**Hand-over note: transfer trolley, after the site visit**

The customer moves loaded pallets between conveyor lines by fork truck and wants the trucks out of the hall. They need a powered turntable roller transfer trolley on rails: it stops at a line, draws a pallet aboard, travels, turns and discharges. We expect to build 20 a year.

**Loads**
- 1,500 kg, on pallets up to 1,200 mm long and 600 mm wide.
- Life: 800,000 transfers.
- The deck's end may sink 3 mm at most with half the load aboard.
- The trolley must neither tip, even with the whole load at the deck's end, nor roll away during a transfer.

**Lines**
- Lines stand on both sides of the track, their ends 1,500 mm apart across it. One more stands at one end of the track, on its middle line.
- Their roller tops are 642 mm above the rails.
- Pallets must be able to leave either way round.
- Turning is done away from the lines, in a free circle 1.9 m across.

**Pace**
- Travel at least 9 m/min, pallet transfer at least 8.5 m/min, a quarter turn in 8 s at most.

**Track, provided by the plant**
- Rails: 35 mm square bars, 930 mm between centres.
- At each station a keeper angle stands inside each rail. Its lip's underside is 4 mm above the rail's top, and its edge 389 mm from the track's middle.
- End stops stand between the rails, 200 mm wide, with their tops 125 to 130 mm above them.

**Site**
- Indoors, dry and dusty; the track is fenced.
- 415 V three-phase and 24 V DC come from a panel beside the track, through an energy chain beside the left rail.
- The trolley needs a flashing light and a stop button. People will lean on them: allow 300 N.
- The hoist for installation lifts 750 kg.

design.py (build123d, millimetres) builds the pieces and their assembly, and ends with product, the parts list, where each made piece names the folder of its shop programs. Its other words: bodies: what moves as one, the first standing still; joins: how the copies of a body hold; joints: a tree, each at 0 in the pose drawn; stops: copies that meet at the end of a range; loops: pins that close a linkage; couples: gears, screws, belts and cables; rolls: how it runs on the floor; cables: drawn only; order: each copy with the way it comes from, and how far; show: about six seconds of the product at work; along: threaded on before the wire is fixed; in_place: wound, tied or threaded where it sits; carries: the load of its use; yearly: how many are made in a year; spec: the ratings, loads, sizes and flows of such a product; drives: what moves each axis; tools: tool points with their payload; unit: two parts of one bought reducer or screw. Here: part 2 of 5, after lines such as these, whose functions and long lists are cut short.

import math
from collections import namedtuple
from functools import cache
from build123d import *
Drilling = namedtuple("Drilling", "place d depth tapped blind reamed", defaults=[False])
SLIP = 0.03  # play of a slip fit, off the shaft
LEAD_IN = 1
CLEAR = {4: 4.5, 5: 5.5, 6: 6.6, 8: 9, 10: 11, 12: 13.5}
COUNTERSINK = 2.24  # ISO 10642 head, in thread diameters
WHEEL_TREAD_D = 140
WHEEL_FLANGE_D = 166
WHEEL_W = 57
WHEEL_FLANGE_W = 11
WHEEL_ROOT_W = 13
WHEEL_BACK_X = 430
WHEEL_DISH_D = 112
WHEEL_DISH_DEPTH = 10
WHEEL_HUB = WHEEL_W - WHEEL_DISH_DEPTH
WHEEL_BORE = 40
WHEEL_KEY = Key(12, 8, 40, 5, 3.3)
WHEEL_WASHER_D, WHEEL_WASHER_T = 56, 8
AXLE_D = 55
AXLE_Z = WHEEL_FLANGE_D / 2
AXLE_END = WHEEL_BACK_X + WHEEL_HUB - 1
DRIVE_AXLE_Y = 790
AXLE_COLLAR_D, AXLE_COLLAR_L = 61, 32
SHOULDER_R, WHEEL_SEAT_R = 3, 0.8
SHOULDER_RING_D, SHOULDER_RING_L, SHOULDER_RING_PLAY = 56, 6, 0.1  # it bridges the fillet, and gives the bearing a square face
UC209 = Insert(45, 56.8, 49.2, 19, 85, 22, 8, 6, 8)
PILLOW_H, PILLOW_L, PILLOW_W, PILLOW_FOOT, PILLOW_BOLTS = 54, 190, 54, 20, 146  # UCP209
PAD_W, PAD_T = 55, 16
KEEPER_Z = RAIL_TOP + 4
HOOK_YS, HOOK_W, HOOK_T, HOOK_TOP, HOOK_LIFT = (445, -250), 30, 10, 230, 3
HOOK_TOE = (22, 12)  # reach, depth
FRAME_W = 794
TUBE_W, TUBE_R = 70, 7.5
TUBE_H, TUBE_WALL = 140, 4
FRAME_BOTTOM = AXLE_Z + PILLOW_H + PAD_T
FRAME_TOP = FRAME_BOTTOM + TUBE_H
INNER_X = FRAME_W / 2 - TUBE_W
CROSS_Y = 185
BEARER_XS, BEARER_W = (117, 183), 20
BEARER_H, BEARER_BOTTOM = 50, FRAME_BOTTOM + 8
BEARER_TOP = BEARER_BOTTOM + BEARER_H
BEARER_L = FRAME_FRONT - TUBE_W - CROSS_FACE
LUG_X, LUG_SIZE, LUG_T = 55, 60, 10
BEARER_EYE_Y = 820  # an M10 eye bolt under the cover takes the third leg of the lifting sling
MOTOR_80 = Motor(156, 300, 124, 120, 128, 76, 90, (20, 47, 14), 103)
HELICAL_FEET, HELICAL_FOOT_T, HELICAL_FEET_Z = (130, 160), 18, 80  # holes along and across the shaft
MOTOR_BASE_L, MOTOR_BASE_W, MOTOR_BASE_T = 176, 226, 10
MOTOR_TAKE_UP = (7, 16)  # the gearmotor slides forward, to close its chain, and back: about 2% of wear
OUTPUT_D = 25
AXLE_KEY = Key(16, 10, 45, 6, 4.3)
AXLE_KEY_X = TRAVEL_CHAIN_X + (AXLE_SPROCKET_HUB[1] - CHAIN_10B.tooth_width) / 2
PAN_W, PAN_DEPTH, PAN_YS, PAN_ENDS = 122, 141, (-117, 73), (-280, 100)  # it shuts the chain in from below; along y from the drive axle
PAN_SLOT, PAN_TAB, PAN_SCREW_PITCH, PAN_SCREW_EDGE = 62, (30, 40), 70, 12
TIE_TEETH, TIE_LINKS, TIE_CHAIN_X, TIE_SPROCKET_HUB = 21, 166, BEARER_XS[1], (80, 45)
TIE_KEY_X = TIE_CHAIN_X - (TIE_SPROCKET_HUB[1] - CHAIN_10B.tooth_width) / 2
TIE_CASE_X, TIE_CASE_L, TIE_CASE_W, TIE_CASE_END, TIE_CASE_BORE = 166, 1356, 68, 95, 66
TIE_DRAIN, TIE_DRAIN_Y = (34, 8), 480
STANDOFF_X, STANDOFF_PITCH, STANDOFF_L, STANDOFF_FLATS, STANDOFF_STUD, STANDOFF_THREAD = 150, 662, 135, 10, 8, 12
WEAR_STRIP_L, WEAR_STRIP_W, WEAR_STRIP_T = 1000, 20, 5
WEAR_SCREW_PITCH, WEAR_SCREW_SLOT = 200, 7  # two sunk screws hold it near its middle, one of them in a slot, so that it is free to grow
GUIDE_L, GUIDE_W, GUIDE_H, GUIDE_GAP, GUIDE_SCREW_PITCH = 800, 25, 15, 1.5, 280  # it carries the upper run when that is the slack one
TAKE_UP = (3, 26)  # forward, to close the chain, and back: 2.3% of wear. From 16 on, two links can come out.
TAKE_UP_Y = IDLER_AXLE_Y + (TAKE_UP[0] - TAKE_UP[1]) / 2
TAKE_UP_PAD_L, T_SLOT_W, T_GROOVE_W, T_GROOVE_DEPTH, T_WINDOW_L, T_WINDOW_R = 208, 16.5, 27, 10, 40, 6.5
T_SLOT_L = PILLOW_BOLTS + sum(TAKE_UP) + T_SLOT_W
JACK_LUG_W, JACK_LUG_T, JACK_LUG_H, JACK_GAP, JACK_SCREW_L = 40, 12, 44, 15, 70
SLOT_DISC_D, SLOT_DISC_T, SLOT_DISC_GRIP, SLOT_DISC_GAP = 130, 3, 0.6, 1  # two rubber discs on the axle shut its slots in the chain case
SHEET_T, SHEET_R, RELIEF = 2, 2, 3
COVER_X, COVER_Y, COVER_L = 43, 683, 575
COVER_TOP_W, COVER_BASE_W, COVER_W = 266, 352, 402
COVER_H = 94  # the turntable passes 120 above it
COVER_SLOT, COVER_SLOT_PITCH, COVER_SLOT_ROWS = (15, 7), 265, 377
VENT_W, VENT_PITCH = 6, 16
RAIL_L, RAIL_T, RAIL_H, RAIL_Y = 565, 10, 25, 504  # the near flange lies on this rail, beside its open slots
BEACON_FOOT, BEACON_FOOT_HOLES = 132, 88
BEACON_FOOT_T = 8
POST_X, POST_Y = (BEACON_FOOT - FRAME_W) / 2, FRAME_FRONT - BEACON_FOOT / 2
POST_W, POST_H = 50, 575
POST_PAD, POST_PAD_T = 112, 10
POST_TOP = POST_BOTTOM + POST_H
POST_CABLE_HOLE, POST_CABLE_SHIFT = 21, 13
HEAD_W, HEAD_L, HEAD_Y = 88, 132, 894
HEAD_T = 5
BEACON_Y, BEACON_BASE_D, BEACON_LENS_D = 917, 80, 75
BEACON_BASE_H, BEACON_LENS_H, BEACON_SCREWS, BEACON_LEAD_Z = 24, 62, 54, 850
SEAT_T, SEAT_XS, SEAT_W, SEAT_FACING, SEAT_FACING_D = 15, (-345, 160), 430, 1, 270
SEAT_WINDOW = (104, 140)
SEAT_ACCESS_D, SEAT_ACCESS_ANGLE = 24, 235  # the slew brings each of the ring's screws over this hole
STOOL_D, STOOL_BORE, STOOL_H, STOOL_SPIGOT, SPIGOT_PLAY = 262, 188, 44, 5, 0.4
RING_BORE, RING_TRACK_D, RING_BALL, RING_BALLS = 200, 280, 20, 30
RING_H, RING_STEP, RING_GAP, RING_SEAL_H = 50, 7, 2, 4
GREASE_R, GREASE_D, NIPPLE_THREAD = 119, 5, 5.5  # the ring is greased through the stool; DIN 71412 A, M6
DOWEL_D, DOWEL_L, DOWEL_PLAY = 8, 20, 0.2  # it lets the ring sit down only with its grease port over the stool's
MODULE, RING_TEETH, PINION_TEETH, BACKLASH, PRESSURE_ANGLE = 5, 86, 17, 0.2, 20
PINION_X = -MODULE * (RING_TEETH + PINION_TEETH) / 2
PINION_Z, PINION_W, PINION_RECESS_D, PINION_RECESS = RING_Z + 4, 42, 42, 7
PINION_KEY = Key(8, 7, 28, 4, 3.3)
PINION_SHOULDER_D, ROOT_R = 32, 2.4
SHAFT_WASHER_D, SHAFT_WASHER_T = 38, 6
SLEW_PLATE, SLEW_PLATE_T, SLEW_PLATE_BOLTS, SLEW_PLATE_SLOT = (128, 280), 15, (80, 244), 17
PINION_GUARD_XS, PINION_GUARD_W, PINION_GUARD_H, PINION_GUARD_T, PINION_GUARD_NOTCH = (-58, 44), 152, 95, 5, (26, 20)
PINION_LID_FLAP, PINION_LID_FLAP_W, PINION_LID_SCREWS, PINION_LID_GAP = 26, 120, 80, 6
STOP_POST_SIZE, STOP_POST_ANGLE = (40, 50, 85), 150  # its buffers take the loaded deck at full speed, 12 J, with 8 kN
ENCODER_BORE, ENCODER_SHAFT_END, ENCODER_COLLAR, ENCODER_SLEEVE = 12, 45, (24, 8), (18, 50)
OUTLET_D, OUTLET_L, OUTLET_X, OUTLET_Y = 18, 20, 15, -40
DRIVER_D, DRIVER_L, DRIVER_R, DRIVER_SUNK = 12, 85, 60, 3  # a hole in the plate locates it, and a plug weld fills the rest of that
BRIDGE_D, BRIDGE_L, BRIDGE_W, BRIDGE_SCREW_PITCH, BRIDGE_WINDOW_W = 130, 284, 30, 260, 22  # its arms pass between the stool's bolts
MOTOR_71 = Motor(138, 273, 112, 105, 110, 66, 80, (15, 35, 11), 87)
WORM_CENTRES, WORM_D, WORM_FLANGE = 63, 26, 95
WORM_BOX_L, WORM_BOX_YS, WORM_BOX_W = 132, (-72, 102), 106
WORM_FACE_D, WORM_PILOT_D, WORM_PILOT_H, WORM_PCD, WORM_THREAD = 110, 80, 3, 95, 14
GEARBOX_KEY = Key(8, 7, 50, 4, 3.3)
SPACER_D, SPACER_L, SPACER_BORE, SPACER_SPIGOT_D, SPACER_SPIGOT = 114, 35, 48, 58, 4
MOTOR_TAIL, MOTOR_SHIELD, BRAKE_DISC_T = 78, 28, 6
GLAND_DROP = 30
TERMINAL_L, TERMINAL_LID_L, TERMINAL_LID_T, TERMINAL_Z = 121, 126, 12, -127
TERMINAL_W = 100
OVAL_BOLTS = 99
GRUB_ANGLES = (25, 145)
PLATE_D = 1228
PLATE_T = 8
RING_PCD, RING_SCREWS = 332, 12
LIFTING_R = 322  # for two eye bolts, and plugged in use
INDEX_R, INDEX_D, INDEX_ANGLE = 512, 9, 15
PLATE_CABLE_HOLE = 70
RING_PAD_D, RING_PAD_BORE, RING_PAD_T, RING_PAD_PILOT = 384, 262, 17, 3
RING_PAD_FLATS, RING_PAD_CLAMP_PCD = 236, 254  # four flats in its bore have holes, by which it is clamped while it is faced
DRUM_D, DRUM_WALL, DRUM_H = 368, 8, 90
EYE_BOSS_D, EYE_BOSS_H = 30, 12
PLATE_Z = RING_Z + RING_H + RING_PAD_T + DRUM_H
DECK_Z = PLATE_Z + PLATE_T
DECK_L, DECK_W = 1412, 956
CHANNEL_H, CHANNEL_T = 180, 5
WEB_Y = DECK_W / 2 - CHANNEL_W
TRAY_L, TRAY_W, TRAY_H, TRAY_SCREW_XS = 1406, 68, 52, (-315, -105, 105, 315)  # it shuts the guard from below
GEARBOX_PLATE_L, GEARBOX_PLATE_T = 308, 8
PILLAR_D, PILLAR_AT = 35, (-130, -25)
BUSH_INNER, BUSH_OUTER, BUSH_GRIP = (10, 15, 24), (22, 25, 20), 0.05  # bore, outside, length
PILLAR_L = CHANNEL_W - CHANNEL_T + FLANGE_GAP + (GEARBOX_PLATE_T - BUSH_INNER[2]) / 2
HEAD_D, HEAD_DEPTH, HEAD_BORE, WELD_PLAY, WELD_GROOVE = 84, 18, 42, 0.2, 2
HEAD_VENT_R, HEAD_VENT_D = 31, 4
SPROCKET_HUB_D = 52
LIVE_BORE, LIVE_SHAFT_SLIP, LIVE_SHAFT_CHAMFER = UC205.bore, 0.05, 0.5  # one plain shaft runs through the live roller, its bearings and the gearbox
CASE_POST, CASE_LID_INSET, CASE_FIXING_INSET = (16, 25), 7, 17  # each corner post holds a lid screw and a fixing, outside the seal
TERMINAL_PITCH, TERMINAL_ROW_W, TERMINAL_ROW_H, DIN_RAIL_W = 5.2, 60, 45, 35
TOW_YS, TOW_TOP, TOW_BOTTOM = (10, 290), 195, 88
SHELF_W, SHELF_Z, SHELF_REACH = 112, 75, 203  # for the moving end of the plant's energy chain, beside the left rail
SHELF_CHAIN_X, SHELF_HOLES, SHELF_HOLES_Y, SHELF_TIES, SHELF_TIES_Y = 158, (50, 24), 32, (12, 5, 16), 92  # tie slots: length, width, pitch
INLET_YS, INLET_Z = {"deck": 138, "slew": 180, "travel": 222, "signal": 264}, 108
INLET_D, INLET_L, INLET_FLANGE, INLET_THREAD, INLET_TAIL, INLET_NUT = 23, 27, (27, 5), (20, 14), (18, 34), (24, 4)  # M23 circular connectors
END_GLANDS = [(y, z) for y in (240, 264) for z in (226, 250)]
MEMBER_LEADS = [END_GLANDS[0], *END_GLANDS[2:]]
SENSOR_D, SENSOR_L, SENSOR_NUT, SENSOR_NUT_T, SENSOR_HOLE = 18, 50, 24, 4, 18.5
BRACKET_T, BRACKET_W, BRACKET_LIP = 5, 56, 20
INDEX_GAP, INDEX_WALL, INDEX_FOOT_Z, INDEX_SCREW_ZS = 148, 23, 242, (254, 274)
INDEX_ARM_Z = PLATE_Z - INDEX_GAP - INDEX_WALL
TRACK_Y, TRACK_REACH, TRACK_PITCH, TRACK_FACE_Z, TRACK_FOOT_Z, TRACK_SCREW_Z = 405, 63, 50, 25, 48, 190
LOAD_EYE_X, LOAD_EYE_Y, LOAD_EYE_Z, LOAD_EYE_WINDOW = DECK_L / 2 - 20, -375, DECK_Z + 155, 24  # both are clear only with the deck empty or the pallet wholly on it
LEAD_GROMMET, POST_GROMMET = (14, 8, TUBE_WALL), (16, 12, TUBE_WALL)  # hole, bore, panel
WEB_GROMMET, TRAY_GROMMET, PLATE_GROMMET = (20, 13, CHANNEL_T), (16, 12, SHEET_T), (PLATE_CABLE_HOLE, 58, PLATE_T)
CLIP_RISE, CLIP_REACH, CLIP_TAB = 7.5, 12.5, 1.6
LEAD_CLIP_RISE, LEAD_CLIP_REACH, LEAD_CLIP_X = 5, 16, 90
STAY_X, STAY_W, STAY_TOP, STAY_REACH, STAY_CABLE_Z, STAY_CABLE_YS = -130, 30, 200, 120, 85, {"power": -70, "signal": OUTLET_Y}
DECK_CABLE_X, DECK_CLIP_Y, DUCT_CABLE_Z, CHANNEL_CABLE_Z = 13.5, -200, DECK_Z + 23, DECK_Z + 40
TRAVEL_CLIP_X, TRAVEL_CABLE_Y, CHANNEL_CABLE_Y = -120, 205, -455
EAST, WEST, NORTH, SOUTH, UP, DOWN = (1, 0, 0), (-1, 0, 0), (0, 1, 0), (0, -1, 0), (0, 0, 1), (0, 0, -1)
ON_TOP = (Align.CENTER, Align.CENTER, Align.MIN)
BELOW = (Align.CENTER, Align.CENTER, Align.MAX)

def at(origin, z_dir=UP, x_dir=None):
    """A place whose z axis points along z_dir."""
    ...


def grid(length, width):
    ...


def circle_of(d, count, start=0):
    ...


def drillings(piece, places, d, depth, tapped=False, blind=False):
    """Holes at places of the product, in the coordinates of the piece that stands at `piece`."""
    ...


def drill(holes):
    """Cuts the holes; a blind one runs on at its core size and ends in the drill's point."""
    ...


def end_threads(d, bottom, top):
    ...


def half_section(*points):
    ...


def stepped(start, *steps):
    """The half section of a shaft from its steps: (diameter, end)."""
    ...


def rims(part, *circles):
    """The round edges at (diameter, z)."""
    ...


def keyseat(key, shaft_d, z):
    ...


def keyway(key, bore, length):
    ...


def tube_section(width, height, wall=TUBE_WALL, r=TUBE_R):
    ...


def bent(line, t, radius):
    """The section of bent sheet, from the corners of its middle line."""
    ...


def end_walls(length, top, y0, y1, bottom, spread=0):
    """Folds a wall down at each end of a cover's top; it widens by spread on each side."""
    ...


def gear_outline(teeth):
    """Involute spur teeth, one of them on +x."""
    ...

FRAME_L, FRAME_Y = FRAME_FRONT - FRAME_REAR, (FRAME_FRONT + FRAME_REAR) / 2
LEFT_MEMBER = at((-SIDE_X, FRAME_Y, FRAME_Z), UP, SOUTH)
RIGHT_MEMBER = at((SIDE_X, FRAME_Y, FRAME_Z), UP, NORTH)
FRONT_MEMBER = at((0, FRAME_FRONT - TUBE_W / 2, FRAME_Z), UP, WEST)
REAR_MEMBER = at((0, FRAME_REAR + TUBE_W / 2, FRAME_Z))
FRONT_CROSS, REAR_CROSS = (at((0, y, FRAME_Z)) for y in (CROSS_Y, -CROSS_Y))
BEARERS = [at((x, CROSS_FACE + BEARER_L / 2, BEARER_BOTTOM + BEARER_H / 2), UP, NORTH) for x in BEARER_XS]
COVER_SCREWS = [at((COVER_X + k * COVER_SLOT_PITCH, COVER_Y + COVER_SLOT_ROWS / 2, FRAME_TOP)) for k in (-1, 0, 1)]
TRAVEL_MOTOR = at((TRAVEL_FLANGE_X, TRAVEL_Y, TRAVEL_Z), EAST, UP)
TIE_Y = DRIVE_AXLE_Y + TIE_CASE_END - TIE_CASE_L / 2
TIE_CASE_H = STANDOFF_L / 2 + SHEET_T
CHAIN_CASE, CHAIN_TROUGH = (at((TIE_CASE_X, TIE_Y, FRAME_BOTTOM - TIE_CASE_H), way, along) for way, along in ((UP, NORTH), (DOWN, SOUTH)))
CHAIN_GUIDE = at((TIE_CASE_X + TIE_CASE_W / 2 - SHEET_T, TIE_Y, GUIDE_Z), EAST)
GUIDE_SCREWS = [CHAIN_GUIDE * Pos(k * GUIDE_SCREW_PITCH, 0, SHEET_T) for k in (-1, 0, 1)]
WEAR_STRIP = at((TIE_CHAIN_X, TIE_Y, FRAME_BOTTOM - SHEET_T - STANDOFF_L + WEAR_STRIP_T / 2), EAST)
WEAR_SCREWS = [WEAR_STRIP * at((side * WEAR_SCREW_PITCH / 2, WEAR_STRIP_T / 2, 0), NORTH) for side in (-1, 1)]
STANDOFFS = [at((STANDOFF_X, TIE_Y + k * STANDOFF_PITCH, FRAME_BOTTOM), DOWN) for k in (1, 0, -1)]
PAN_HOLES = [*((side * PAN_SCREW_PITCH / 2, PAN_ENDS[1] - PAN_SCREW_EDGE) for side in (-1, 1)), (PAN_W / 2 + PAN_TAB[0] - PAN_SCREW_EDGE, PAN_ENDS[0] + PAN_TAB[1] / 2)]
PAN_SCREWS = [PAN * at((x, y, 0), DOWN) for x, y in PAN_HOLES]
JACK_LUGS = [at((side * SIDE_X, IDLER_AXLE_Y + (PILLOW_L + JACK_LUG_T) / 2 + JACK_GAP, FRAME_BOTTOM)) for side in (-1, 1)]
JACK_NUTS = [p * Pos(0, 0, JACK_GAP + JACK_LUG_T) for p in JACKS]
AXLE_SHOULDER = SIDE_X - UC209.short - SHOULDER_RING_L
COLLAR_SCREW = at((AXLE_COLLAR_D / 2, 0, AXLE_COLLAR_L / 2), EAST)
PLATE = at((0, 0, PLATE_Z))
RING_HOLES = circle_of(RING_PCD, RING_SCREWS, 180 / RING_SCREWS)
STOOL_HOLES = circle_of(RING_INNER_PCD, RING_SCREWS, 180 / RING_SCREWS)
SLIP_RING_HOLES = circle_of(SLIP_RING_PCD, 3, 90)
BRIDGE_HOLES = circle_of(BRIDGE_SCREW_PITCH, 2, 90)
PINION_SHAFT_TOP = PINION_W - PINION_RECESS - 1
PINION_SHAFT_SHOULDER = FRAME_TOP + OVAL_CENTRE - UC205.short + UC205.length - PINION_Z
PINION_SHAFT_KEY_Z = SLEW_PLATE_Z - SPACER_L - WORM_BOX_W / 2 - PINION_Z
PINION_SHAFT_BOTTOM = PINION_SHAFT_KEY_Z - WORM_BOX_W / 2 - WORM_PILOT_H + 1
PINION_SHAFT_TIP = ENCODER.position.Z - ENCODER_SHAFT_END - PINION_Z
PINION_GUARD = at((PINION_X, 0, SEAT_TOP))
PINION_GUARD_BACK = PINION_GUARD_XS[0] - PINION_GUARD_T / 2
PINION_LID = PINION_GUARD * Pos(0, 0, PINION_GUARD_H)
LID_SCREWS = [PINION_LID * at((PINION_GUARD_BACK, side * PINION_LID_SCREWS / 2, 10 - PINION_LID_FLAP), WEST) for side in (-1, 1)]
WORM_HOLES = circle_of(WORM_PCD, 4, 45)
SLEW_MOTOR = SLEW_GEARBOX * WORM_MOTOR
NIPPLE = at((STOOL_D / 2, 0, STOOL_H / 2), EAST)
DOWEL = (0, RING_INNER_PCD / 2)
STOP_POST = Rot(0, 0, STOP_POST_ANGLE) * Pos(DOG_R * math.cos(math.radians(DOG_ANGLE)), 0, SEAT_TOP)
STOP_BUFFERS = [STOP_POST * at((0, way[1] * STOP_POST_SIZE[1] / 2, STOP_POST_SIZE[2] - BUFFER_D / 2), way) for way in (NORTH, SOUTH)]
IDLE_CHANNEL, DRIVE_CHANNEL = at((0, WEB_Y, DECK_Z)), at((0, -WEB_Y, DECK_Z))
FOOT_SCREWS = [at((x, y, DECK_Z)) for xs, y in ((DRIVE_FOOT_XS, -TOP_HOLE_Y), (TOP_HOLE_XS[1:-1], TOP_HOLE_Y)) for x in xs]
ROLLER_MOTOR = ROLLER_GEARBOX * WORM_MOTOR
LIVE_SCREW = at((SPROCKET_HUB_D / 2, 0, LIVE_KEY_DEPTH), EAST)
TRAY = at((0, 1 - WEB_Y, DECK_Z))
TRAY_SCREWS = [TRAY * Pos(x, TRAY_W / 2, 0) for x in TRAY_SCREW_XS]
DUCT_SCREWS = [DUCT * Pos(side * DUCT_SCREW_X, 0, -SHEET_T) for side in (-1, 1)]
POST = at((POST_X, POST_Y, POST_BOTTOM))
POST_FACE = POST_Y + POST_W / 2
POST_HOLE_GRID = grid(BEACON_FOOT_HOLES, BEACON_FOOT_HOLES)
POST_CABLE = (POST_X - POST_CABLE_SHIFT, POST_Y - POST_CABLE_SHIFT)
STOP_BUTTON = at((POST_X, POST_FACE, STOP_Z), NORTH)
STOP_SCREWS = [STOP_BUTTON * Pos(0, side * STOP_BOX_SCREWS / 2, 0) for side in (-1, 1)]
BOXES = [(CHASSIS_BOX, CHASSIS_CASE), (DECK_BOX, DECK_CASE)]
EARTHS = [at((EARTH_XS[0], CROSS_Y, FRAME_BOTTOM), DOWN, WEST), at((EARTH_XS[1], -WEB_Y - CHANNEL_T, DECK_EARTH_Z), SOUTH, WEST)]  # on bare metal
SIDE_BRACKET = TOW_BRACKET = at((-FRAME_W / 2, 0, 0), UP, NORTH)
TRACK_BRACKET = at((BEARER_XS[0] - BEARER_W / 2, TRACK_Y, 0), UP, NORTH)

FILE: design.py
SIDE_BRACKET_SCREWS = [SIDE_BRACKET * at((0, 0, z), NORTH) for z in INDEX_SCREW_ZS]
TRACK_BRACKET_SCREWS = [TRACK_BRACKET * at((side * TRACK_PITCH / 2, 0, TRACK_SCREW_Z), NORTH) for side in (-1, 1)]
INDEX_EYE = at((-INDEX_R, 0, PLATE_Z - INDEX_GAP))
LOAD_EYES = [at((side * LOAD_EYE_X, LOAD_EYE_Y, LOAD_EYE_Z), NORTH, (-side, 0, 0)) for side in (-1, 1)]
TRACK_HOLES = [(-x, TRACK_REACH + y) for x, y in grid(TRACK_PITCH, TRACK_PITCH)]
TRACK_SENSORS = [TRACK_BRACKET * at((x, y, TRACK_FACE_Z), DOWN) for x, y in TRACK_HOLES]
SENSOR_WALLS = [  # each sensor, the wall's distance behind its face, and the wall's thickness
    (INDEX_EYE, INDEX_WALL, BRACKET_T),
    *((p, TRACK_FOOT_Z - TRACK_FACE_Z, BRACKET_T) for p in TRACK_SENSORS),
    *((p, WEB_Y + LOAD_EYE_Y, CHANNEL_T) for p in LOAD_EYES)]
SENSOR_NUTS = [p * Pos(0, 0, z) for p, wall, t in SENSOR_WALLS for z in (-wall, -wall - t - SENSOR_NUT_T)]
SENSOR_TAIL = at((0, 0, -SENSOR_L), DOWN)
LEAD_GROMMETS = [
    *(at((-INNER_X, y, z), EAST) for y, z in MEMBER_LEADS),
    at((-FRAME_W / 2, 0, END_GLANDS[0][1]), WEST),
    at((POST_X, POST_FACE, BEACON_LEAD_Z), NORTH),
    STOP_BUTTON,
    at((POST_X, BEACON_Y, POST_TOP), DOWN)]
WEB_GROMMETS = [at((side * DECK_CABLE_X, -WEB_Y, DUCT_CABLE_Z), NORTH) for side in (-1, 1)]
TRAY_GROMMETS = [TRAY * at((side * DECK_CABLE_X, TRAY_W, DUCT_CABLE_Z - DECK_Z), NORTH) for side in (-1, 1)]
POST_GROMMET_PLACE = at((*POST_CABLE, FRAME_TOP))
CABLE_STAY = at((STAY_X, TUBE_W / 2 - CROSS_Y, 0))
DECK_CLIPS = [at((side * (DECK_CABLE_X + CLIP_REACH), DECK_CLIP_Y, DECK_Z), UP, (side, 0, 0)) for side in (-1, 1)]
TRAVEL_CLIP = at((TRAVEL_CLIP_X, TRAVEL_CABLE_Y - CLIP_REACH, FRAME_BOTTOM), DOWN, SOUTH)
STAY_CLIPS = [at((STAY_X, y - CLIP_REACH, STAY_CABLE_Z + CLIP_RISE), DOWN, SOUTH) for y in STAY_CABLE_YS.values()]
CLIPS = [*DECK_CLIPS, TRAVEL_CLIP, *STAY_CLIPS]
LEAD_CLIPS = [at((side * LEAD_CLIP_X, -WEB_Y - CHANNEL_T, LOAD_EYE_Z - LEAD_CLIP_REACH), SOUTH, DOWN) for side in (-1, 1)]


def case_fixings(case):
    return grid(case.length - CASE_POST[0], case.width - 2 * CASE_FIXING_INSET)


def case_lid_screws(case):
    return grid(case.length - CASE_POST[0], case.width - 2 * CASE_LID_INSET)


def case_rail_screws(case):
    return [(side * (case.terminals * TERMINAL_PITCH / 2 + 8), 0) for side in (-1, 1)]


def motor_gland(motor, side):
    return at((side * TERMINAL_W / 2, motor.box_top - GLAND_DROP, TERMINAL_Z), (side, 0, 0))


def motor_bearings(motor):
    return [Pos(0, 0, z) for z in (-MOTOR_SHIELD, MOTOR_TAIL - motor.length + 5)]


def grub_places(insert):
    return [Rot(0, 0, a) * at((insert.rim / 2, 0, insert.length - insert.short - insert.grub_from_end), EAST) for a in GRUB_ANGLES]


def grub_screws(insert):
    return [p * Pos(0, 0, (insert.bore - SLIP - insert.rim) / 2 + insert.grub_length) for p in grub_places(insert)]


def key_place(key, shaft_d, z):
    return at((shaft_d / 2 - key.shaft_depth, 0, z), EAST, UP)


def set_screw_on_key(key, shaft_d, z):
    return key_place(key, shaft_d, z) * Pos(0, 0, key.height + 10)


CHASSIS_BOX_SCREWS, DECK_BOX_SCREWS = ([p * Pos(*xy) for xy in case_fixings(case)] for p, case in BOXES)
MOTOR_GLANDS = {"travel": TRAVEL_MOTOR * motor_gland(MOTOR_80, -1), "slew": SLEW_MOTOR * motor_gland(MOTOR_71, 1), "deck": ROLLER_MOTOR * motor_gland(MOTOR_71, -1)}
WORM_MOTOR_BEARINGS = [*motor_bearings(MOTOR_71), Pos(0, 0, WORM_FLANGE + WORM_BOX_L / 2 - 20)]

# Holes that are drilled after sawing, cutting or bending
LEFT_MEMBER_HOLES = [
    *drillings(LEFT_MEMBER, LEAD_GROMMETS[:4], LEAD_GROMMET[0], TUBE_WALL),
    *drillings(LEFT_MEMBER, [POST_GROMMET_PLACE], POST_GROMMET[0], TUBE_WALL),
    *drillings(LEFT_MEMBER, SIDE_BRACKET_SCREWS, 5, TUBE_WALL, tapped=True)]
RIGHT_MEMBER_HOLES = drillings(RIGHT_MEMBER, PAN_SCREWS[2:], 5, TUBE_WALL, tapped=True)
FRONT_MEMBER_HOLES = [*drillings(FRONT_MEMBER, [*COVER_SCREWS, *PAN_SCREWS[:2]], 5, TUBE_WALL, tapped=True), *drillings(FRONT_MEMBER, STANDOFFS[:1], 6, TUBE_WALL, tapped=True)]
REAR_MEMBER_HOLES = drillings(REAR_MEMBER, STANDOFFS[2:], 6, TUBE_WALL, tapped=True)
FRONT_CROSS_HOLES = [*drillings(FRONT_CROSS, [*CHASSIS_BOX_SCREWS, TRAVEL_CLIP, EARTHS[0]], 5, TUBE_WALL, tapped=True), *drillings(FRONT_CROSS, STANDOFFS[1:2], 6, TUBE_WALL, tapped=True)]
REAR_CROSS_HOLES = [Drilling(at((0, 0, -TUBE_H / 2), DOWN), 8, TUBE_WALL, False, False)]  # vents the welded tube
BEARER_HOLES = [
    *drillings(BEARERS[0], TRACK_BRACKET_SCREWS, 5, 10, tapped=True, blind=True),
    *drillings(BEARERS[0], [at((BEARER_XS[0], BEARER_EYE_Y, BEARER_TOP))], 10, 20, tapped=True, blind=True)]
PINION_GUARD_HOLES = drillings(PINION_GUARD, LID_SCREWS, 5, PINION_GUARD_T, tapped=True)
STAY_HOLES = drillings(CABLE_STAY, STAY_CLIPS, 5, BRACKET_T, tapped=True)
PAD_HOLES = [Drilling(at((side * PILLOW_BOLTS / 2, 0, PAD_T / 2)), 14, PAD_T, True, False) for side in (-1, 1)]
JACK_LUG_HOLES = drillings(JACK_LUGS[0], JACK_NUTS[:1], 12, JACK_LUG_T, tapped=True)
GUIDE_HOLES = drillings(CHAIN_GUIDE, [p * Pos(0, 0, -SHEET_T) for p in GUIDE_SCREWS], 5, 16, tapped=True, blind=True)
WEAR_STRIP_HOLES = drillings(WEAR_STRIP, WEAR_SCREWS, CLEAR[4], WEAR_STRIP_T)
POST_PAD_HOLES = [Drilling(at((x, y, POST_PAD_T)), 8, POST_PAD_T, True, False) for x, y in POST_HOLE_GRID]
STOP_POST_HOLES = drillings(STOP_POST, STOP_BUFFERS, 8, STOP_POST_SIZE[1] / 2, tapped=True, blind=True)
SEAT_HOLES = [
    *(Drilling(at((PINION_X + x, y, SEAT_T)), 10, SEAT_T, True, False) for x, y in grid(*SLEW_PLATE_BOLTS)),
    *(Drilling(at((x, y, SEAT_T - SEAT_FACING)), CLEAR[12], SEAT_T - SEAT_FACING, False, False) for x, y in STOOL_HOLES)]
SEAT_BRIDGE_HOLES = [Drilling(at((x, y, SEAT_T - SEAT_FACING)), 6, SEAT_T - SEAT_FACING, True, False) for x, y in BRIDGE_HOLES]
STOOL_DRILLINGS = [
    *(Drilling(at((x, y, STOOL_H)), CLEAR[12], STOOL_H, False, False) for x, y in STOOL_HOLES),
    Drilling(at((GREASE_R, 0, STOOL_H)), GREASE_D, (STOOL_H + GREASE_D) / 2, False, True),
    Drilling(NIPPLE, 6, 8, True, True),
    Drilling(at((*DOWEL, STOOL_H)), DOWEL_D, DOWEL_L / 2 + 2, False, True, reamed=True)]
HEAD_VENTS = [Drilling(at((HEAD_VENT_R, 0, HEAD_DEPTH)), HEAD_VENT_D, HEAD_DEPTH, False, False)]  # vents the welded roller
SPACER_HOLES = [Drilling(at((x, y, SPACER_L)), CLEAR[8], SPACER_L, False, False) for x, y in WORM_HOLES]
SLEW_PLATE_HOLES = [
    *(Drilling(at((0, side * OVAL_BOLTS / 2, SLEW_PLATE_T)), 12, SLEW_PLATE_T, True, False) for side in (-1, 1)),
    *(Drilling(at((x, y, SLEW_PLATE_T)), CLEAR[8], SLEW_PLATE_T, False, False) for x, y in WORM_HOLES)]
GEARBOX_PLATE_HOLES = [Drilling(at((*PILLAR_AT, GEARBOX_PLATE_T)), BUSH_OUTER[1], GEARBOX_PLATE_T, False, False, reamed=True)]
PILLAR_HOLES = [Drilling(at((0, 0, PILLAR_L)), 10, 20, True, True)]
LIVE_SCREW_HOLES = [Drilling(LIVE_SCREW, 8, (SPROCKET_HUB_D - LIVE_BORE) / 2, True, False)]
RING_PAD_HOLES = [Drilling(at((x, y, 0), DOWN), 12, RING_PAD_T, True, False) for x, y in RING_HOLES]
RING_PAD_CLAMPS = [Drilling(at((x, y, RING_PAD_T)), CLEAR[6], RING_PAD_T + RING_PAD_PILOT, False, False) for x, y in circle_of(RING_PAD_CLAMP_PCD, 4)]
EYE_BOSS_HOLES = [Drilling(at((0, 0, EYE_BOSS_H)), 12, EYE_BOSS_H, True, False)]
PLATE_EYE_HOLES = [Drilling(at((x, y, PLATE_T)), 12, PLATE_T, True, False) for x, y in circle_of(2 * LIFTING_R, 2)]
AXLE_COLLAR_HOLES = [Drilling(COLLAR_SCREW, 8, (AXLE_COLLAR_D - UC209.bore) / 2 + 1, True, False)]
POST_HOLES = [*drillings(POST, LEAD_GROMMETS[4:6], LEAD_GROMMET[0], TUBE_WALL), *drillings(POST, STOP_SCREWS, 4, TUBE_WALL, tapped=True)]
PLATE_HOLES = [
    *(Drilling(at((x, y, PLATE_T)), INDEX_D, PLATE_T, False, False) for a in (-INDEX_ANGLE, 0, INDEX_ANGLE) for x, y in circle_of(2 * INDEX_R, 2, a)),
    *drillings(PLATE, FOOT_SCREWS, 8, PLATE_T, tapped=True),
    *drillings(PLATE, [*DECK_CLIPS, *TRAY_SCREWS, *DUCT_SCREWS], 5, PLATE_T, tapped=True)]
DRIVE_CHANNEL_HOLES = [
    *drillings(DRIVE_CHANNEL, WEB_GROMMETS, WEB_GROMMET[0], CHANNEL_T),
    *drillings(DRIVE_CHANNEL, [p * at((0, 0, -CHANNEL_T), DOWN) for p in (*DECK_BOX_SCREWS, EARTHS[1], *LEAD_CLIPS)], 5, CHANNEL_T, tapped=True),
    *drillings(DRIVE_CHANNEL, [at((side * LOAD_EYE_X, -WEB_Y, LOAD_EYE_Z), NORTH) for side in (-1, 1)], SENSOR_HOLE, CHANNEL_T)]


# Chassis

def frame_member(length, holes, mitred=True):
    """Rectangular tube along x; the long side of a mitred one is at -y."""
    with BuildPart() as member:
        with BuildSketch(Plane.YZ):
            add(tube_section(TUBE_W, TUBE_H))
        extrude(amount=length / 2, both=True)
        if mitred:
            for side in (-1, 1):
                split(bisect_by=Plane((side * (length - TUBE_W) / 2, 0, 0), z_dir=(side, 1, 0)), keep=Keep.BOTTOM)
        drill(holes)
    return member.part


def make_left_member():
    return frame_member(FRAME_L, LEFT_MEMBER_HOLES)


def make_right_member():
    return frame_member(FRAME_L, RIGHT_MEMBER_HOLES)


def make_front_member():
    return frame_member(FRAME_W, FRONT_MEMBER_HOLES)


def make_rear_member():
    return frame_member(FRAME_W, REAR_MEMBER_HOLES)


def make_front_cross_member():
    return frame_member(2 * INNER_X, FRONT_CROSS_HOLES, mitred=False)


def make_rear_cross_member():
    return frame_member(2 * INNER_X, REAR_CROSS_HOLES, mitred=False)


def make_motor_bearer():
    with BuildPart() as bearer:
        Box(BEARER_L, BEARER_W, BEARER_H)
        drill(BEARER_HOLES)
    return bearer.part


def make_motor_base():
    with BuildPart() as base:
        with BuildSketch():
            RectangleRounded(MOTOR_BASE_L, MOTOR_BASE_W, 8)
            with Locations(*((x, y + (MOTOR_TAKE_UP[0] - MOTOR_TAKE_UP[1]) / 2) for x, y in grid(*HELICAL_FEET))):  # the slots set the chain's tension
                SlotCenterToCenter(sum(MOTOR_TAKE_UP), CLEAR[10], rotation=90, mode=Mode.SUBTRACT)
        extrude(amount=MOTOR_BASE_T)
    return base.part


def make_cable_stay():
    arm_z = STAY_CABLE_Z + CLIP_RISE + BRACKET_T / 2
    with BuildPart() as stay:
        add(angle_bracket(STAY_W, STAY_TOP, arm_z, STAY_REACH))
        drill(STAY_HOLES)
    return stay.part


def make_cover_rest():
    with BuildPart() as rest:
        Box(BEARER_W, BEARER_W, FRAME_TOP - RAIL_H - BEARER_TOP, align=ON_TOP)
    return rest.part


def make_cover_rail():
    with BuildPart() as rail:
        Box(RAIL_L, RAIL_T, RAIL_H)
    return rail.part


def make_bearing_pad():
    with BuildPart() as pad:
        Box(PILLOW_L, PAD_W, PAD_T)
        drill(PAD_HOLES)
    return pad.part


def make_take_up_pad():
    """The pillow block lies on z = 0. The bolts' heads go in through the window, and run in the groove."""
    with BuildPart() as pad:
        Box(TAKE_UP_PAD_L, PAD_W, PAD_T, align=ON_TOP)
        with Locations((0, 0, PAD_T)):
            Box(TAKE_UP_PAD_L, T_GROOVE_W, T_GROOVE_DEPTH, align=BELOW, mode=Mode.SUBTRACT)
        with BuildSketch():
            SlotOverall(T_SLOT_L, T_SLOT_W)
            RectangleRounded(T_WINDOW_L, T_GROOVE_W, T_WINDOW_R)
        extrude(amount=PAD_T, mode=Mode.SUBTRACT)
    return pad.part


def make_jack_lug():
    with BuildPart() as lug:
        Box(JACK_LUG_W, JACK_LUG_T, JACK_LUG_H, align=BELOW)
        drill(JACK_LUG_HOLES)
    return lug.part


def make_buffer_lug():
    with BuildPart() as lug:
        with BuildSketch() as outline:
            Rectangle(LUG_SIZE, LUG_SIZE)
            fillet(outline.vertices().group_by(Axis.Y)[0], LUG_SIZE / 4)
            Circle(CLEAR[8] / 2, mode=Mode.SUBTRACT)
        extrude(amount=LUG_T)
    return lug.part


def make_hold_down_hook():
    """The frame's side lies on x = 0, and y is the height."""
    (reach, depth), toe = HOOK_TOE, KEEPER_Z - HOOK_LIFT
    with BuildPart() as hook:
        with BuildSketch() as outline:
            Polygon((-reach, toe - depth), (HOOK_W, toe - depth), (HOOK_W, HOOK_TOP), (0, HOOK_TOP), (0, toe), (-reach, toe), align=None)
            fillet(outline.vertices(), 3)
        extrude(amount=HOOK_T)
    return hook.part


def make_chain_pan():
    """The frame's underside lies on z = 0, and the drive axle on y = 0."""
    high, low = -SHEET_T / 2, SHEET_T / 2 - PAN_DEPTH
    with BuildPart() as pan:
        with BuildSketch(Plane.YZ):
            add(bent([(PAN_ENDS[0], high), (PAN_YS[0], high), (PAN_YS[0], low), (PAN_YS[1], low), (PAN_YS[1], high), (PAN_ENDS[1], high)], SHEET_T, SHEET_R))
        extrude(amount=PAN_W / 2, both=True)
        with BuildSketch() as tab:
            with Locations((PAN_W / 2, PAN_ENDS[0])):
                Rectangle(*PAN_TAB, align=Align.MIN)
            fillet(tab.vertices().group_by(Axis.X)[-1], 5)
        extrude(amount=-SHEET_T)
        with Locations(*PAN_HOLES):
            Hole(CLEAR[5] / 2, SHEET_T)
    return pan.part


def make_pan_side():
    back, front, floor = PAN_YS[0] + SHEET_T / 2, PAN_YS[1] - SHEET_T / 2, SHEET_T - PAN_DEPTH
    with BuildPart() as side:
        with BuildSketch() as outline:
            Polygon((back, floor), (front, floor), (front, 0), (back, 0), align=None)
            fillet(outline.vertices().group_by(Axis.Y)[0], SHEET_R)
            SlotCenterToCenter(2 * (FRAME_BOTTOM - AXLE_Z), PAN_SLOT, rotation=90, mode=Mode.SUBTRACT)
        extrude(amount=SHEET_T)
    return side.part

def case_half(place):
    """The tie chain's case has two halves, which meet on z = 0; the idler axle slides in a slot."""
    wall, top = (TIE_CASE_W - SHEET_T) / 2, TIE_CASE_H - SHEET_T / 2
    along = place.x_axis.direction.Y
    with BuildPart() as case:
        with BuildSketch(Plane.YZ):
            add(bent([(-wall, 0), (-wall, top), (wall, top), (wall, 0)], SHEET_T, SHEET_R))
        extrude(amount=TIE_CASE_L / 2, both=True)
        end_walls(TIE_CASE_L, TIE_CASE_H, 9 - TIE_CASE_W / 2, TIE_CASE_W / 2 - 9, 0)
        with BuildSketch(Plane.XZ):
            with Locations((along * (DRIVE_AXLE_Y - TIE_Y), 0)):
                Circle(TIE_CASE_BORE / 2)
            with Locations((along * (TAKE_UP_Y - TIE_Y), 0)):
                SlotCenterToCenter(sum(TAKE_UP), TIE_CASE_BORE)
        extrude(amount=TIE_CASE_W, both=True, mode=Mode.SUBTRACT)
        with Locations(*((k * STANDOFF_PITCH, TIE_CASE_X - STANDOFF_X, TIE_CASE_H) for k in (-1, 0, 1))):
            Hole(CLEAR[6] / 2, SHEET_T)
    return case.part


def make_chain_case():
    with BuildPart() as case:
        add(case_half(CHAIN_CASE))
        drill(drillings(CHAIN_CASE, GUIDE_SCREWS, CLEAR[5], SHEET_T))
    return case.part


def make_chain_trough():
    with BuildPart() as trough:
        add(case_half(CHAIN_TROUGH))
        with BuildSketch(Plane.XY.offset(TIE_CASE_H)):
            with Locations(*((side * (TIE_DRAIN_Y - TIE_Y), (TIE_CASE_X - STANDOFF_X) / 2) for side in (-1, 1))):  # drains
                SlotOverall(*TIE_DRAIN, rotation=90)
            with Locations((-WEAR_SCREW_PITCH / 2, TIE_CASE_X - TIE_CHAIN_X)):  # for the wear strip's screws
                Circle(CLEAR[4] / 2)
            with Locations((WEAR_SCREW_PITCH / 2, TIE_CASE_X - TIE_CHAIN_X)):
                SlotOverall(WEAR_SCREW_SLOT, CLEAR[4])
        extrude(amount=-SHEET_T, mode=Mode.SUBTRACT)
    return trough.part


def make_chain_guide():
    """The case's wall lies on z = 0; the chain runs up its sloping ends onto the face at +y."""
    with BuildPart() as guide:
        with BuildSketch():
            Trapezoid(GUIDE_L, GUIDE_H, 45)
        extrude(amount=-GUIDE_W)
        drill(GUIDE_HOLES)
    return guide.part


def make_wear_strip():
    """The chain runs up its sloping ends onto the face at +y; the screws' heads lie between the chain's plates."""
    with BuildPart() as strip:
        with BuildSketch():
            Trapezoid(WEAR_STRIP_L, WEAR_STRIP_T, 45)
        extrude(amount=WEAR_STRIP_W / 2, both=True)
        with Locations(*(hole.place for hole in WEAR_STRIP_HOLES)):
            CounterSinkHole(CLEAR[4] / 2, COUNTERSINK * 4 / 2, WEAR_STRIP_T, counter_sink_angle=90)
    return strip.part


def make_ring_seat():
    with BuildPart() as seat:
        with BuildSketch():
            with Locations((sum(SEAT_XS) / 2, 0)):
                RectangleRounded(SEAT_XS[1] - SEAT_XS[0], SEAT_W, 10)
            Circle(RING_BORE / 2, mode=Mode.SUBTRACT)
            with Locations((PINION_X, 0)):  # the pinion and its bearing come up through here
                RectangleRounded(*SEAT_WINDOW, 25, mode=Mode.SUBTRACT)
            with Locations(*circle_of(RING_PCD, 1, SEAT_ACCESS_ANGLE)):
                Circle(SEAT_ACCESS_D / 2, mode=Mode.SUBTRACT)
        extrude(amount=SEAT_T)
        with Locations((0, 0, SEAT_T)):
            Hole(SEAT_FACING_D / 2, SEAT_FACING)
        drill([*SEAT_HOLES, *SEAT_BRIDGE_HOLES])
    return seat.part


def make_stop_post():
    with BuildPart() as post:
        Box(*STOP_POST_SIZE, align=ON_TOP)
        drill(STOP_POST_HOLES)
    return post.part


def make_pinion_guard():
    (back, front), half = PINION_GUARD_XS, PINION_GUARD_W / 2
    with BuildPart() as guard:
        extrude(bent([(front, half), (back, half), (back, -half), (front, -half)], PINION_GUARD_T, PINION_GUARD_T), amount=PINION_GUARD_H)
        with BuildSketch(Plane.YZ.offset(back)):  # room for the grease gun, and for the lid's bend
            RectangleRounded(PINION_GUARD_NOTCH[0], 2 * PINION_GUARD_NOTCH[1], 5)
            with Locations((0, PINION_GUARD_H)):
                Rectangle(PINION_LID_FLAP_W + 2, 2 * SHEET_R)
        extrude(amount=PINION_GUARD_T, both=True, mode=Mode.SUBTRACT)
        drill(PINION_GUARD_HOLES)
    return guard.part


def make_pinion_lid():
    """Its underside lies on z = 0, over the pinion's axis."""
    flap, half, start = PINION_GUARD_BACK - SHEET_T / 2, (PINION_GUARD_W + PINION_GUARD_T) / 2, PINION_GUARD_BACK + 2 * SHEET_R
    with BuildPart() as lid:
        with BuildSketch() as top:
            Polygon((start, -half), (-PINION_X / 2, -half), (-PINION_X / 2, half), (start, half), align=None)
            fillet(top.vertices().group_by(Axis.X)[0], 5)
            with Locations((-PINION_X, 0)):
                Circle(RING_PAD_D / 2 + PINION_LID_GAP, mode=Mode.SUBTRACT)
        extrude(amount=SHEET_T)
        with BuildSketch(Plane.XZ):
            add(bent([(start, SHEET_T / 2), (flap, SHEET_T / 2), (flap, -PINION_LID_FLAP)], SHEET_T, SHEET_R))
        extrude(amount=PINION_LID_FLAP_W / 2, both=True)
        drill(drillings(PINION_LID, [p * Pos(0, 0, SHEET_T) for p in LID_SCREWS], CLEAR[5], SHEET_T))
    return lid.part


def make_drive_cover():
    low, high = SHEET_T / 2, COVER_H - SHEET_T / 2
    half = [(COVER_TOP_W / 2, high), (COVER_BASE_W / 2, low), (COVER_W / 2, low)]
    with BuildPart() as cover:
        with BuildSketch(Plane.YZ):
            add(bent([*((-y, z) for y, z in reversed(half)), *half], SHEET_T, SHEET_R))
        extrude(amount=COVER_L / 2, both=True)
        end_walls(COVER_L, COVER_H, 8 - COVER_TOP_W / 2, COVER_TOP_W / 2 - 8, SHEET_T, spread=40)
        with BuildSketch():
            with GridLocations(COVER_SLOT_PITCH, COVER_SLOT_ROWS, 3, 2):
                SlotOverall(*COVER_SLOT)
        extrude(amount=SHEET_T, mode=Mode.SUBTRACT)
        with BuildSketch(Plane.YZ.offset(-COVER_L / 2), Plane.YZ.offset(COVER_L / 2 - SHEET_T)):  # air for the motor's fan, whichever way round it is fitted
            with Locations((0, COVER_H / 2 - 4)):
                with GridLocations(VENT_PITCH, 0, 9, 1):
                    SlotOverall(60, VENT_W, rotation=90)
        extrude(amount=SHEET_T, mode=Mode.SUBTRACT)
    return cover.part


def post_plate(size, t, corner):
    with BuildPart() as plate:
        with BuildSketch():
            RectangleRounded(size, size, corner)
            with Locations((-POST_CABLE_SHIFT, -POST_CABLE_SHIFT)):
                Circle(POST_CABLE_HOLE / 2, mode=Mode.SUBTRACT)
        extrude(amount=t)
    return plate.part


def make_beacon_pad():
    with BuildPart() as pad:
        add(post_plate(POST_PAD, POST_PAD_T, 5))
        drill(POST_PAD_HOLES)
    return pad.part


def make_beacon_foot():
    with BuildPart() as foot:
        add(post_plate(BEACON_FOOT, BEACON_FOOT_T, 1))
        with Locations(*POST_HOLE_GRID):
            Hole(CLEAR[8] / 2)
    return foot.part


def make_beacon_post():
    with BuildPart() as post:
        extrude(tube_section(POST_W, POST_W), amount=POST_H)
        drill(POST_HOLES)
    return post.part


def make_beacon_head():
    with BuildPart() as head:
        with BuildSketch():
            RectangleRounded(HEAD_W, HEAD_L, 1)
            with Locations((0, BEACON_Y - HEAD_Y)):
                Circle(LEAD_GROMMET[0] / 2, mode=Mode.SUBTRACT)
                with Locations(*circle_of(BEACON_SCREWS, 2)):
                    Circle(CLEAR[5] / 2, mode=Mode.SUBTRACT)
        extrude(amount=HEAD_T)
    return head.part


def angle_bracket(width, foot_z, arm_z, reach):
    """An angle of sheet on the face y = 0, whose arm reaches out along +y."""
    with BuildPart() as bracket:
        with BuildSketch(Plane.YZ):
            add(bent([(BRACKET_T / 2, foot_z), (BRACKET_T / 2, arm_z), (reach, arm_z)], BRACKET_T, BRACKET_T))
        extrude(amount=width / 2, both=True)
        fillet(bracket.edges().filter_by(Axis.Z).group_by(Axis.Y)[-1], 10)
    return bracket.part


def sensor_bracket(width, foot_z, arm_z, sensors, screws):
    with BuildPart() as bracket:
        add(angle_bracket(width, foot_z, arm_z, max(y for _, y in sensors) + BRACKET_LIP))
        with Locations(*((x, y, arm_z) for x, y in sensors)):
            Hole(SENSOR_HOLE / 2, BRACKET_T)
        with Locations(*(at((x, 0, z), NORTH) for x, z in screws)):
            Hole(CLEAR[5] / 2, BRACKET_T)
    return bracket.part


def make_side_bracket():
    return sensor_bracket(BRACKET_W, INDEX_FOOT_Z, INDEX_ARM_Z - BRACKET_T / 2, [(0, INDEX_R - FRAME_W / 2)], [(0, z) for z in INDEX_SCREW_ZS])


def make_track_bracket():
    screws = [(side * TRACK_PITCH / 2, TRACK_SCREW_Z) for side in (-1, 1)]
    return sensor_bracket(TRACK_PITCH + BRACKET_W, TRACK_SCREW_Z + BRACKET_LIP, TRACK_FOOT_Z + BRACKET_T / 2, TRACK_HOLES, screws)


def make_tow_bracket():
    """Its leg lies on the face y = 0 and carries the inlets; the shelf tows the energy chain, and the cables are tied to it."""
    length, width, pitch = SHELF_TIES
    with BuildPart() as bracket:
        with Locations((TOW_YS[0] + SHELF_W / 2, 0)):
            add(angle_bracket(SHELF_W, TOW_TOP, SHELF_Z, SHELF_REACH))
        with BuildSketch(Plane.XZ) as leg:
            Polygon((TOW_YS[0], TOW_BOTTOM), (TOW_YS[1], TOW_BOTTOM), (TOW_YS[1], TOW_TOP), (TOW_YS[0], TOW_TOP), align=None)
            fillet(leg.vertices().group_by(Axis.X)[-1], 10)
            with Locations(*((y, INLET_Z) for y in INLET_YS.values())):
                Circle(INLET_THREAD[0] / 2 + 0.25, mode=Mode.SUBTRACT)
        extrude(amount=-BRACKET_T)
        with BuildSketch(Plane.XY.offset(SHELF_Z)):
            with Locations(*((TOW_YS[0] + SHELF_HOLES_Y + x, SHELF_CHAIN_X + y) for y, x in grid(*SHELF_HOLES))):
                Circle(CLEAR[6] / 2)
            with Locations((TOW_YS[0] + SHELF_TIES_Y, SHELF_CHAIN_X)):
                with GridLocations(0, pitch, 1, 5):
                    SlotOverall(length, width)
        extrude(amount=BRACKET_T, both=True, mode=Mode.SUBTRACT)
    return bracket.part


# Axles and wheels

AXLE_THREADS = end_threads(10, -AXLE_END, AXLE_END)
WHEEL_KEY_X = WHEEL_BACK_X + WHEEL_HUB / 2 - 0.5
WHEEL_KEYSEATS = [(WHEEL_KEY, WHEEL_BORE, side * WHEEL_KEY_X) for side in (-1, 1)]
SPROCKET_KEYSEAT = (AXLE_KEY, AXLE_D, AXLE_KEY_X)
TIE_KEYSEAT = (AXLE_KEY, AXLE_D, TIE_KEY_X)


def axle(keyseats):
    seat, journal = WHEEL_BORE - SLIP, UC209.bore - SLIP
    with BuildPart() as shaft:
        revolve(stepped(-AXLE_END, (seat, -WHEEL_BACK_X), (journal, -AXLE_SHOULDER), (AXLE_D, AXLE_SHOULDER), (journal, WHEEL_BACK_X), (seat, AXLE_END)), Axis.Z)
        chamfer(rims(shaft, *((d, side * z) for d, z in ((seat, AXLE_END), (journal, WHEEL_BACK_X), (AXLE_D, AXLE_SHOULDER)) for side in (-1, 1))), 0.5)
        fillet(rims(shaft, (journal, -AXLE_SHOULDER), (journal, AXLE_SHOULDER)), SHOULDER_R)
        fillet(rims(shaft, (seat, -WHEEL_BACK_X), (seat, WHEEL_BACK_X)), WHEEL_SEAT_R)
        for key, d, z in keyseats:
            extrude(keyseat(key, d, z), amount=key.height, mode=Mode.SUBTRACT)
        drill(AXLE_THREADS)
    return shaft.part


def make_drive_axle():
    return axle([*WHEEL_KEYSEATS, TIE_KEYSEAT, SPROCKET_KEYSEAT])


def make_idler_axle():
    return axle([*WHEEL_KEYSEATS, TIE_KEYSEAT])


def make_wheel():
    bore, tread, flange, dish = WHEEL_BORE / 2, WHEEL_TREAD_D / 2, WHEEL_FLANGE_D / 2, WHEEL_DISH_D / 2
    with BuildPart() as wheel:
        revolve(half_section((bore, 0), (flange, 0), (flange, WHEEL_FLANGE_W), (tread, WHEEL_ROOT_W), (tread, WHEEL_W), (dish, WHEEL_W), (dish - WHEEL_DISH_DEPTH, WHEEL_HUB), (bore, WHEEL_HUB)), Axis.Z)
        fillet(rims(wheel, (WHEEL_TREAD_D, WHEEL_ROOT_W), (WHEEL_TREAD_D, WHEEL_W)), 3)
        chamfer(rims(wheel, (WHEEL_FLANGE_D, 0), (WHEEL_FLANGE_D, WHEEL_FLANGE_W), (WHEEL_BORE, 0), (WHEEL_BORE, WHEEL_HUB)), LEAD_IN)
        keyway(WHEEL_KEY, WHEEL_BORE, WHEEL_W)
    return wheel.part


def make_axle_collar():
    with BuildPart() as collar:
        Cylinder(AXLE_COLLAR_D / 2, AXLE_COLLAR_L, align=ON_TOP)
        Hole(UC209.bore / 2)
        chamfer(collar.edges().filter_by(GeomType.CIRCLE), 0.5)
        drill(AXLE_COLLAR_HOLES)
    return collar.part


def make_shoulder_ring():
    """The axle's shoulder lies on z = 0."""
    bore = UC209.bore + SHOULDER_RING_PLAY
    with BuildPart() as ring:
        Cylinder(SHOULDER_RING_D / 2, SHOULDER_RING_L, align=ON_TOP)
        Hole(bore / 2)
        chamfer(rims(ring, (bore, 0)), SHOULDER_R)
        chamfer(rims(ring, (bore, SHOULDER_RING_L), (SHOULDER_RING_D, 0), (SHOULDER_RING_D, SHOULDER_RING_L)), 0.5)
    return ring.part


def make_slot_disc():
    with BuildPart() as disc:
        Cylinder(SLOT_DISC_D / 2, SLOT_DISC_T, align=ON_TOP)
        Hole((AXLE_D - SLOT_DISC_GRIP) / 2)
    return disc.part


def end_washer(d, t, screw):
    with BuildPart() as washer:
        Cylinder(d / 2, t, align=ON_TOP)
        chamfer(washer.edges().group_by(Axis.Z)[-1], LEAD_IN)
        with Locations((0, 0, t)):
            CounterSinkHole(CLEAR[screw] / 2, COUNTERSINK * screw / 2, counter_sink_angle=90)
    return washer.part


def make_wheel_washer():
    return end_washer(WHEEL_WASHER_D, WHEEL_WASHER_T, 10)


# Slew

PINION_SHAFT_THREAD = end_threads(8, PINION_SHAFT_BOTTOM, PINION_SHAFT_TOP)[1]  # the lower end floats in the gearbox's hollow shaft
PINION_SHAFT_KEYSEATS = [(GEARBOX_KEY, OUTPUT_D, PINION_SHAFT_KEY_Z), (PINION_KEY, OUTPUT_D, PINION_SHAFT_TOP / 2)]


def make_ring_stool():
    spigot, bore, top = (RING_BORE - SPIGOT_PLAY) / 2, STOOL_BORE / 2, STOOL_H + STOOL_SPIGOT
    with BuildPart() as stool:
        revolve(half_section((bore, -STOOL_SPIGOT), (spigot, -STOOL_SPIGOT), (spigot, 0), (STOOL_D / 2, 0), (STOOL_D / 2, STOOL_H), (spigot, STOOL_H), (spigot, top), (bore, top)), Axis.Z)
        chamfer(rims(stool, (STOOL_D, 0), (STOOL_D, STOOL_H), *((2 * r, z) for r in (spigot, bore) for z in (-STOOL_SPIGOT, top))), LEAD_IN)
        drill(STOOL_DRILLINGS)
    return stool.part


def make_slip_ring_bridge():
    """The seat's underside lies on z = 0."""
    with BuildPart() as bridge:
        with BuildSketch() as outline:
            Circle(BRIDGE_D / 2)
            Rectangle(BRIDGE_W, BRIDGE_L)
            fillet([v for v in outline.vertices() if abs(abs(v.X) - BRIDGE_W / 2) < 0.01], 8)
            with Locations((0, OUTLET_Y)):
                SlotCenterToCenter(2 * OUTLET_X, BRIDGE_WINDOW_W, mode=Mode.SUBTRACT)
            with Locations(*SLIP_RING_HOLES):
                Circle(CLEAR[5] / 2, mode=Mode.SUBTRACT)
            with Locations(*BRIDGE_HOLES):
                Circle(CLEAR[6] / 2, mode=Mode.SUBTRACT)
        extrude(amount=-BRACKET_T)
    return bridge.part


def make_driver_pin():
    with BuildPart() as pin:
        Cylinder(DRIVER_D / 2, DRIVER_L, align=ON_TOP)
    return pin.part


def make_pinion():
    hub = PINION_W - PINION_RECESS
    with BuildPart() as pinion:
        extrude(gear_outline(PINION_TEETH), amount=PINION_W)
        with Locations((0, 0, PINION_W)):
            CounterBoreHole(OUTPUT_D / 2, PINION_RECESS_D / 2, PINION_RECESS)
        chamfer(rims(pinion, (OUTPUT_D, 0), (OUTPUT_D, hub), (PINION_RECESS_D, PINION_W)), LEAD_IN)
        keyway(PINION_KEY, OUTPUT_D, PINION_W)
    return pinion.part


def make_pinion_shaft():
    seat, tip = OUTPUT_D - SLIP, ENCODER_BORE - SLIP
    with BuildPart() as shaft:
        revolve(stepped(PINION_SHAFT_TIP, (tip, PINION_SHAFT_BOTTOM), (seat, PINION_SHAFT_SHOULDER), (PINION_SHOULDER_D, 0), (seat, PINION_SHAFT_TOP)), Axis.Z)
        chamfer(rims(shaft, (tip, PINION_SHAFT_TIP), (seat, PINION_SHAFT_BOTTOM), (seat, PINION_SHAFT_TOP), (PINION_SHOULDER_D, 0), (PINION_SHOULDER_D, PINION_SHAFT_SHOULDER)), 0.5)
        for key, d, z in PINION_SHAFT_KEYSEATS:
            extrude(keyseat(key, d, z), amount=key.height, mode=Mode.SUBTRACT)
        drill([PINION_SHAFT_THREAD])
    return shaft.part


def make_shaft_washer():
    return end_washer(SHAFT_WASHER_D, SHAFT_WASHER_T, 8)


def make_slew_plate():
    with BuildPart() as plate:
        with BuildSketch():
            RectangleRounded(*SLEW_PLATE, 10)
            Circle(SPACER_SPIGOT_D / 2, mode=Mode.SUBTRACT)
            with Locations(*grid(*SLEW_PLATE_BOLTS)):  # the slots set the backlash
                SlotOverall(SLEW_PLATE_SLOT, CLEAR[10], mode=Mode.SUBTRACT)
        extrude(amount=SLEW_PLATE_T)
        drill(SLEW_PLATE_HOLES)
    return plate.part


def make_gearbox_spacer():
    spigot, bore, pilot, floor = (SPACER_SPIGOT_D - SPIGOT_PLAY) / 2, SPACER_BORE / 2, WORM_PILOT_D / 2, SPACER_L - WORM_PILOT_H - 2
    with BuildPart() as spacer:
        revolve(half_section((bore, -SPACER_SPIGOT), (spigot, -SPACER_SPIGOT), (spigot, 0), (SPACER_D / 2, 0), (SPACER_D / 2, SPACER_L), (pilot, SPACER_L), (pilot, floor), (bore, floor)), Axis.Z)
        chamfer(rims(spacer, (2 * spigot, -SPACER_SPIGOT), (SPACER_D, 0), (SPACER_D, SPACER_L), (WORM_PILOT_D, SPACER_L)), LEAD_IN)
        drill(SPACER_HOLES)
    return spacer.part


def make_turntable_plate():
    with BuildPart() as plate:
        with BuildSketch():
            Circle(PLATE_D / 2)
            Rectangle(2 * PLATE_D, DECK_W, mode=Mode.INTERSECT)
            Circle(PLATE_CABLE_HOLE / 2, mode=Mode.SUBTRACT)
            with Locations((0, DRIVER_R)):
                Circle((DRIVER_D + WELD_PLAY) / 2, mode=Mode.SUBTRACT)
            with Locations(*RING_HOLES):  # over the ends of the ring's screws
                Circle(12 / 2, mode=Mode.SUBTRACT)
        extrude(amount=PLATE_T)
        drill([*PLATE_HOLES, *PLATE_EYE_HOLES])
    return plate.part


def make_ring_pad():
    """Its seat lies on z = 0, and its pilot goes down into the outer ring."""
    pilot = RING_TRACK_D + RING_GAP - SPIGOT_PLAY
    with BuildSketch() as bore:
        Circle(RING_PAD_BORE / 2)
        Rectangle(RING_PAD_FLATS, RING_PAD_FLATS, mode=Mode.INTERSECT)
    with BuildPart() as pad:
        with BuildSketch(Plane.XY.offset(-RING_PAD_PILOT)):
            Circle(RING_PAD_D / 2)
            add(bore.sketch, mode=Mode.SUBTRACT)
        extrude(amount=RING_PAD_PILOT + RING_PAD_T)
        with BuildSketch():
            Circle(RING_PAD_D / 2)
            Circle(pilot / 2, mode=Mode.SUBTRACT)
        extrude(amount=-RING_PAD_PILOT, mode=Mode.SUBTRACT)
        chamfer(rims(pad, (pilot, -RING_PAD_PILOT)), LEAD_IN)
        drill([*RING_PAD_CLAMPS, *RING_PAD_HOLES])
    return pad.part


def make_deck_drum():
    with BuildPart() as drum:
        Cylinder(DRUM_D / 2, DRUM_H, align=ON_TOP)
        Hole(DRUM_D / 2 - DRUM_WALL)
    return drum.part
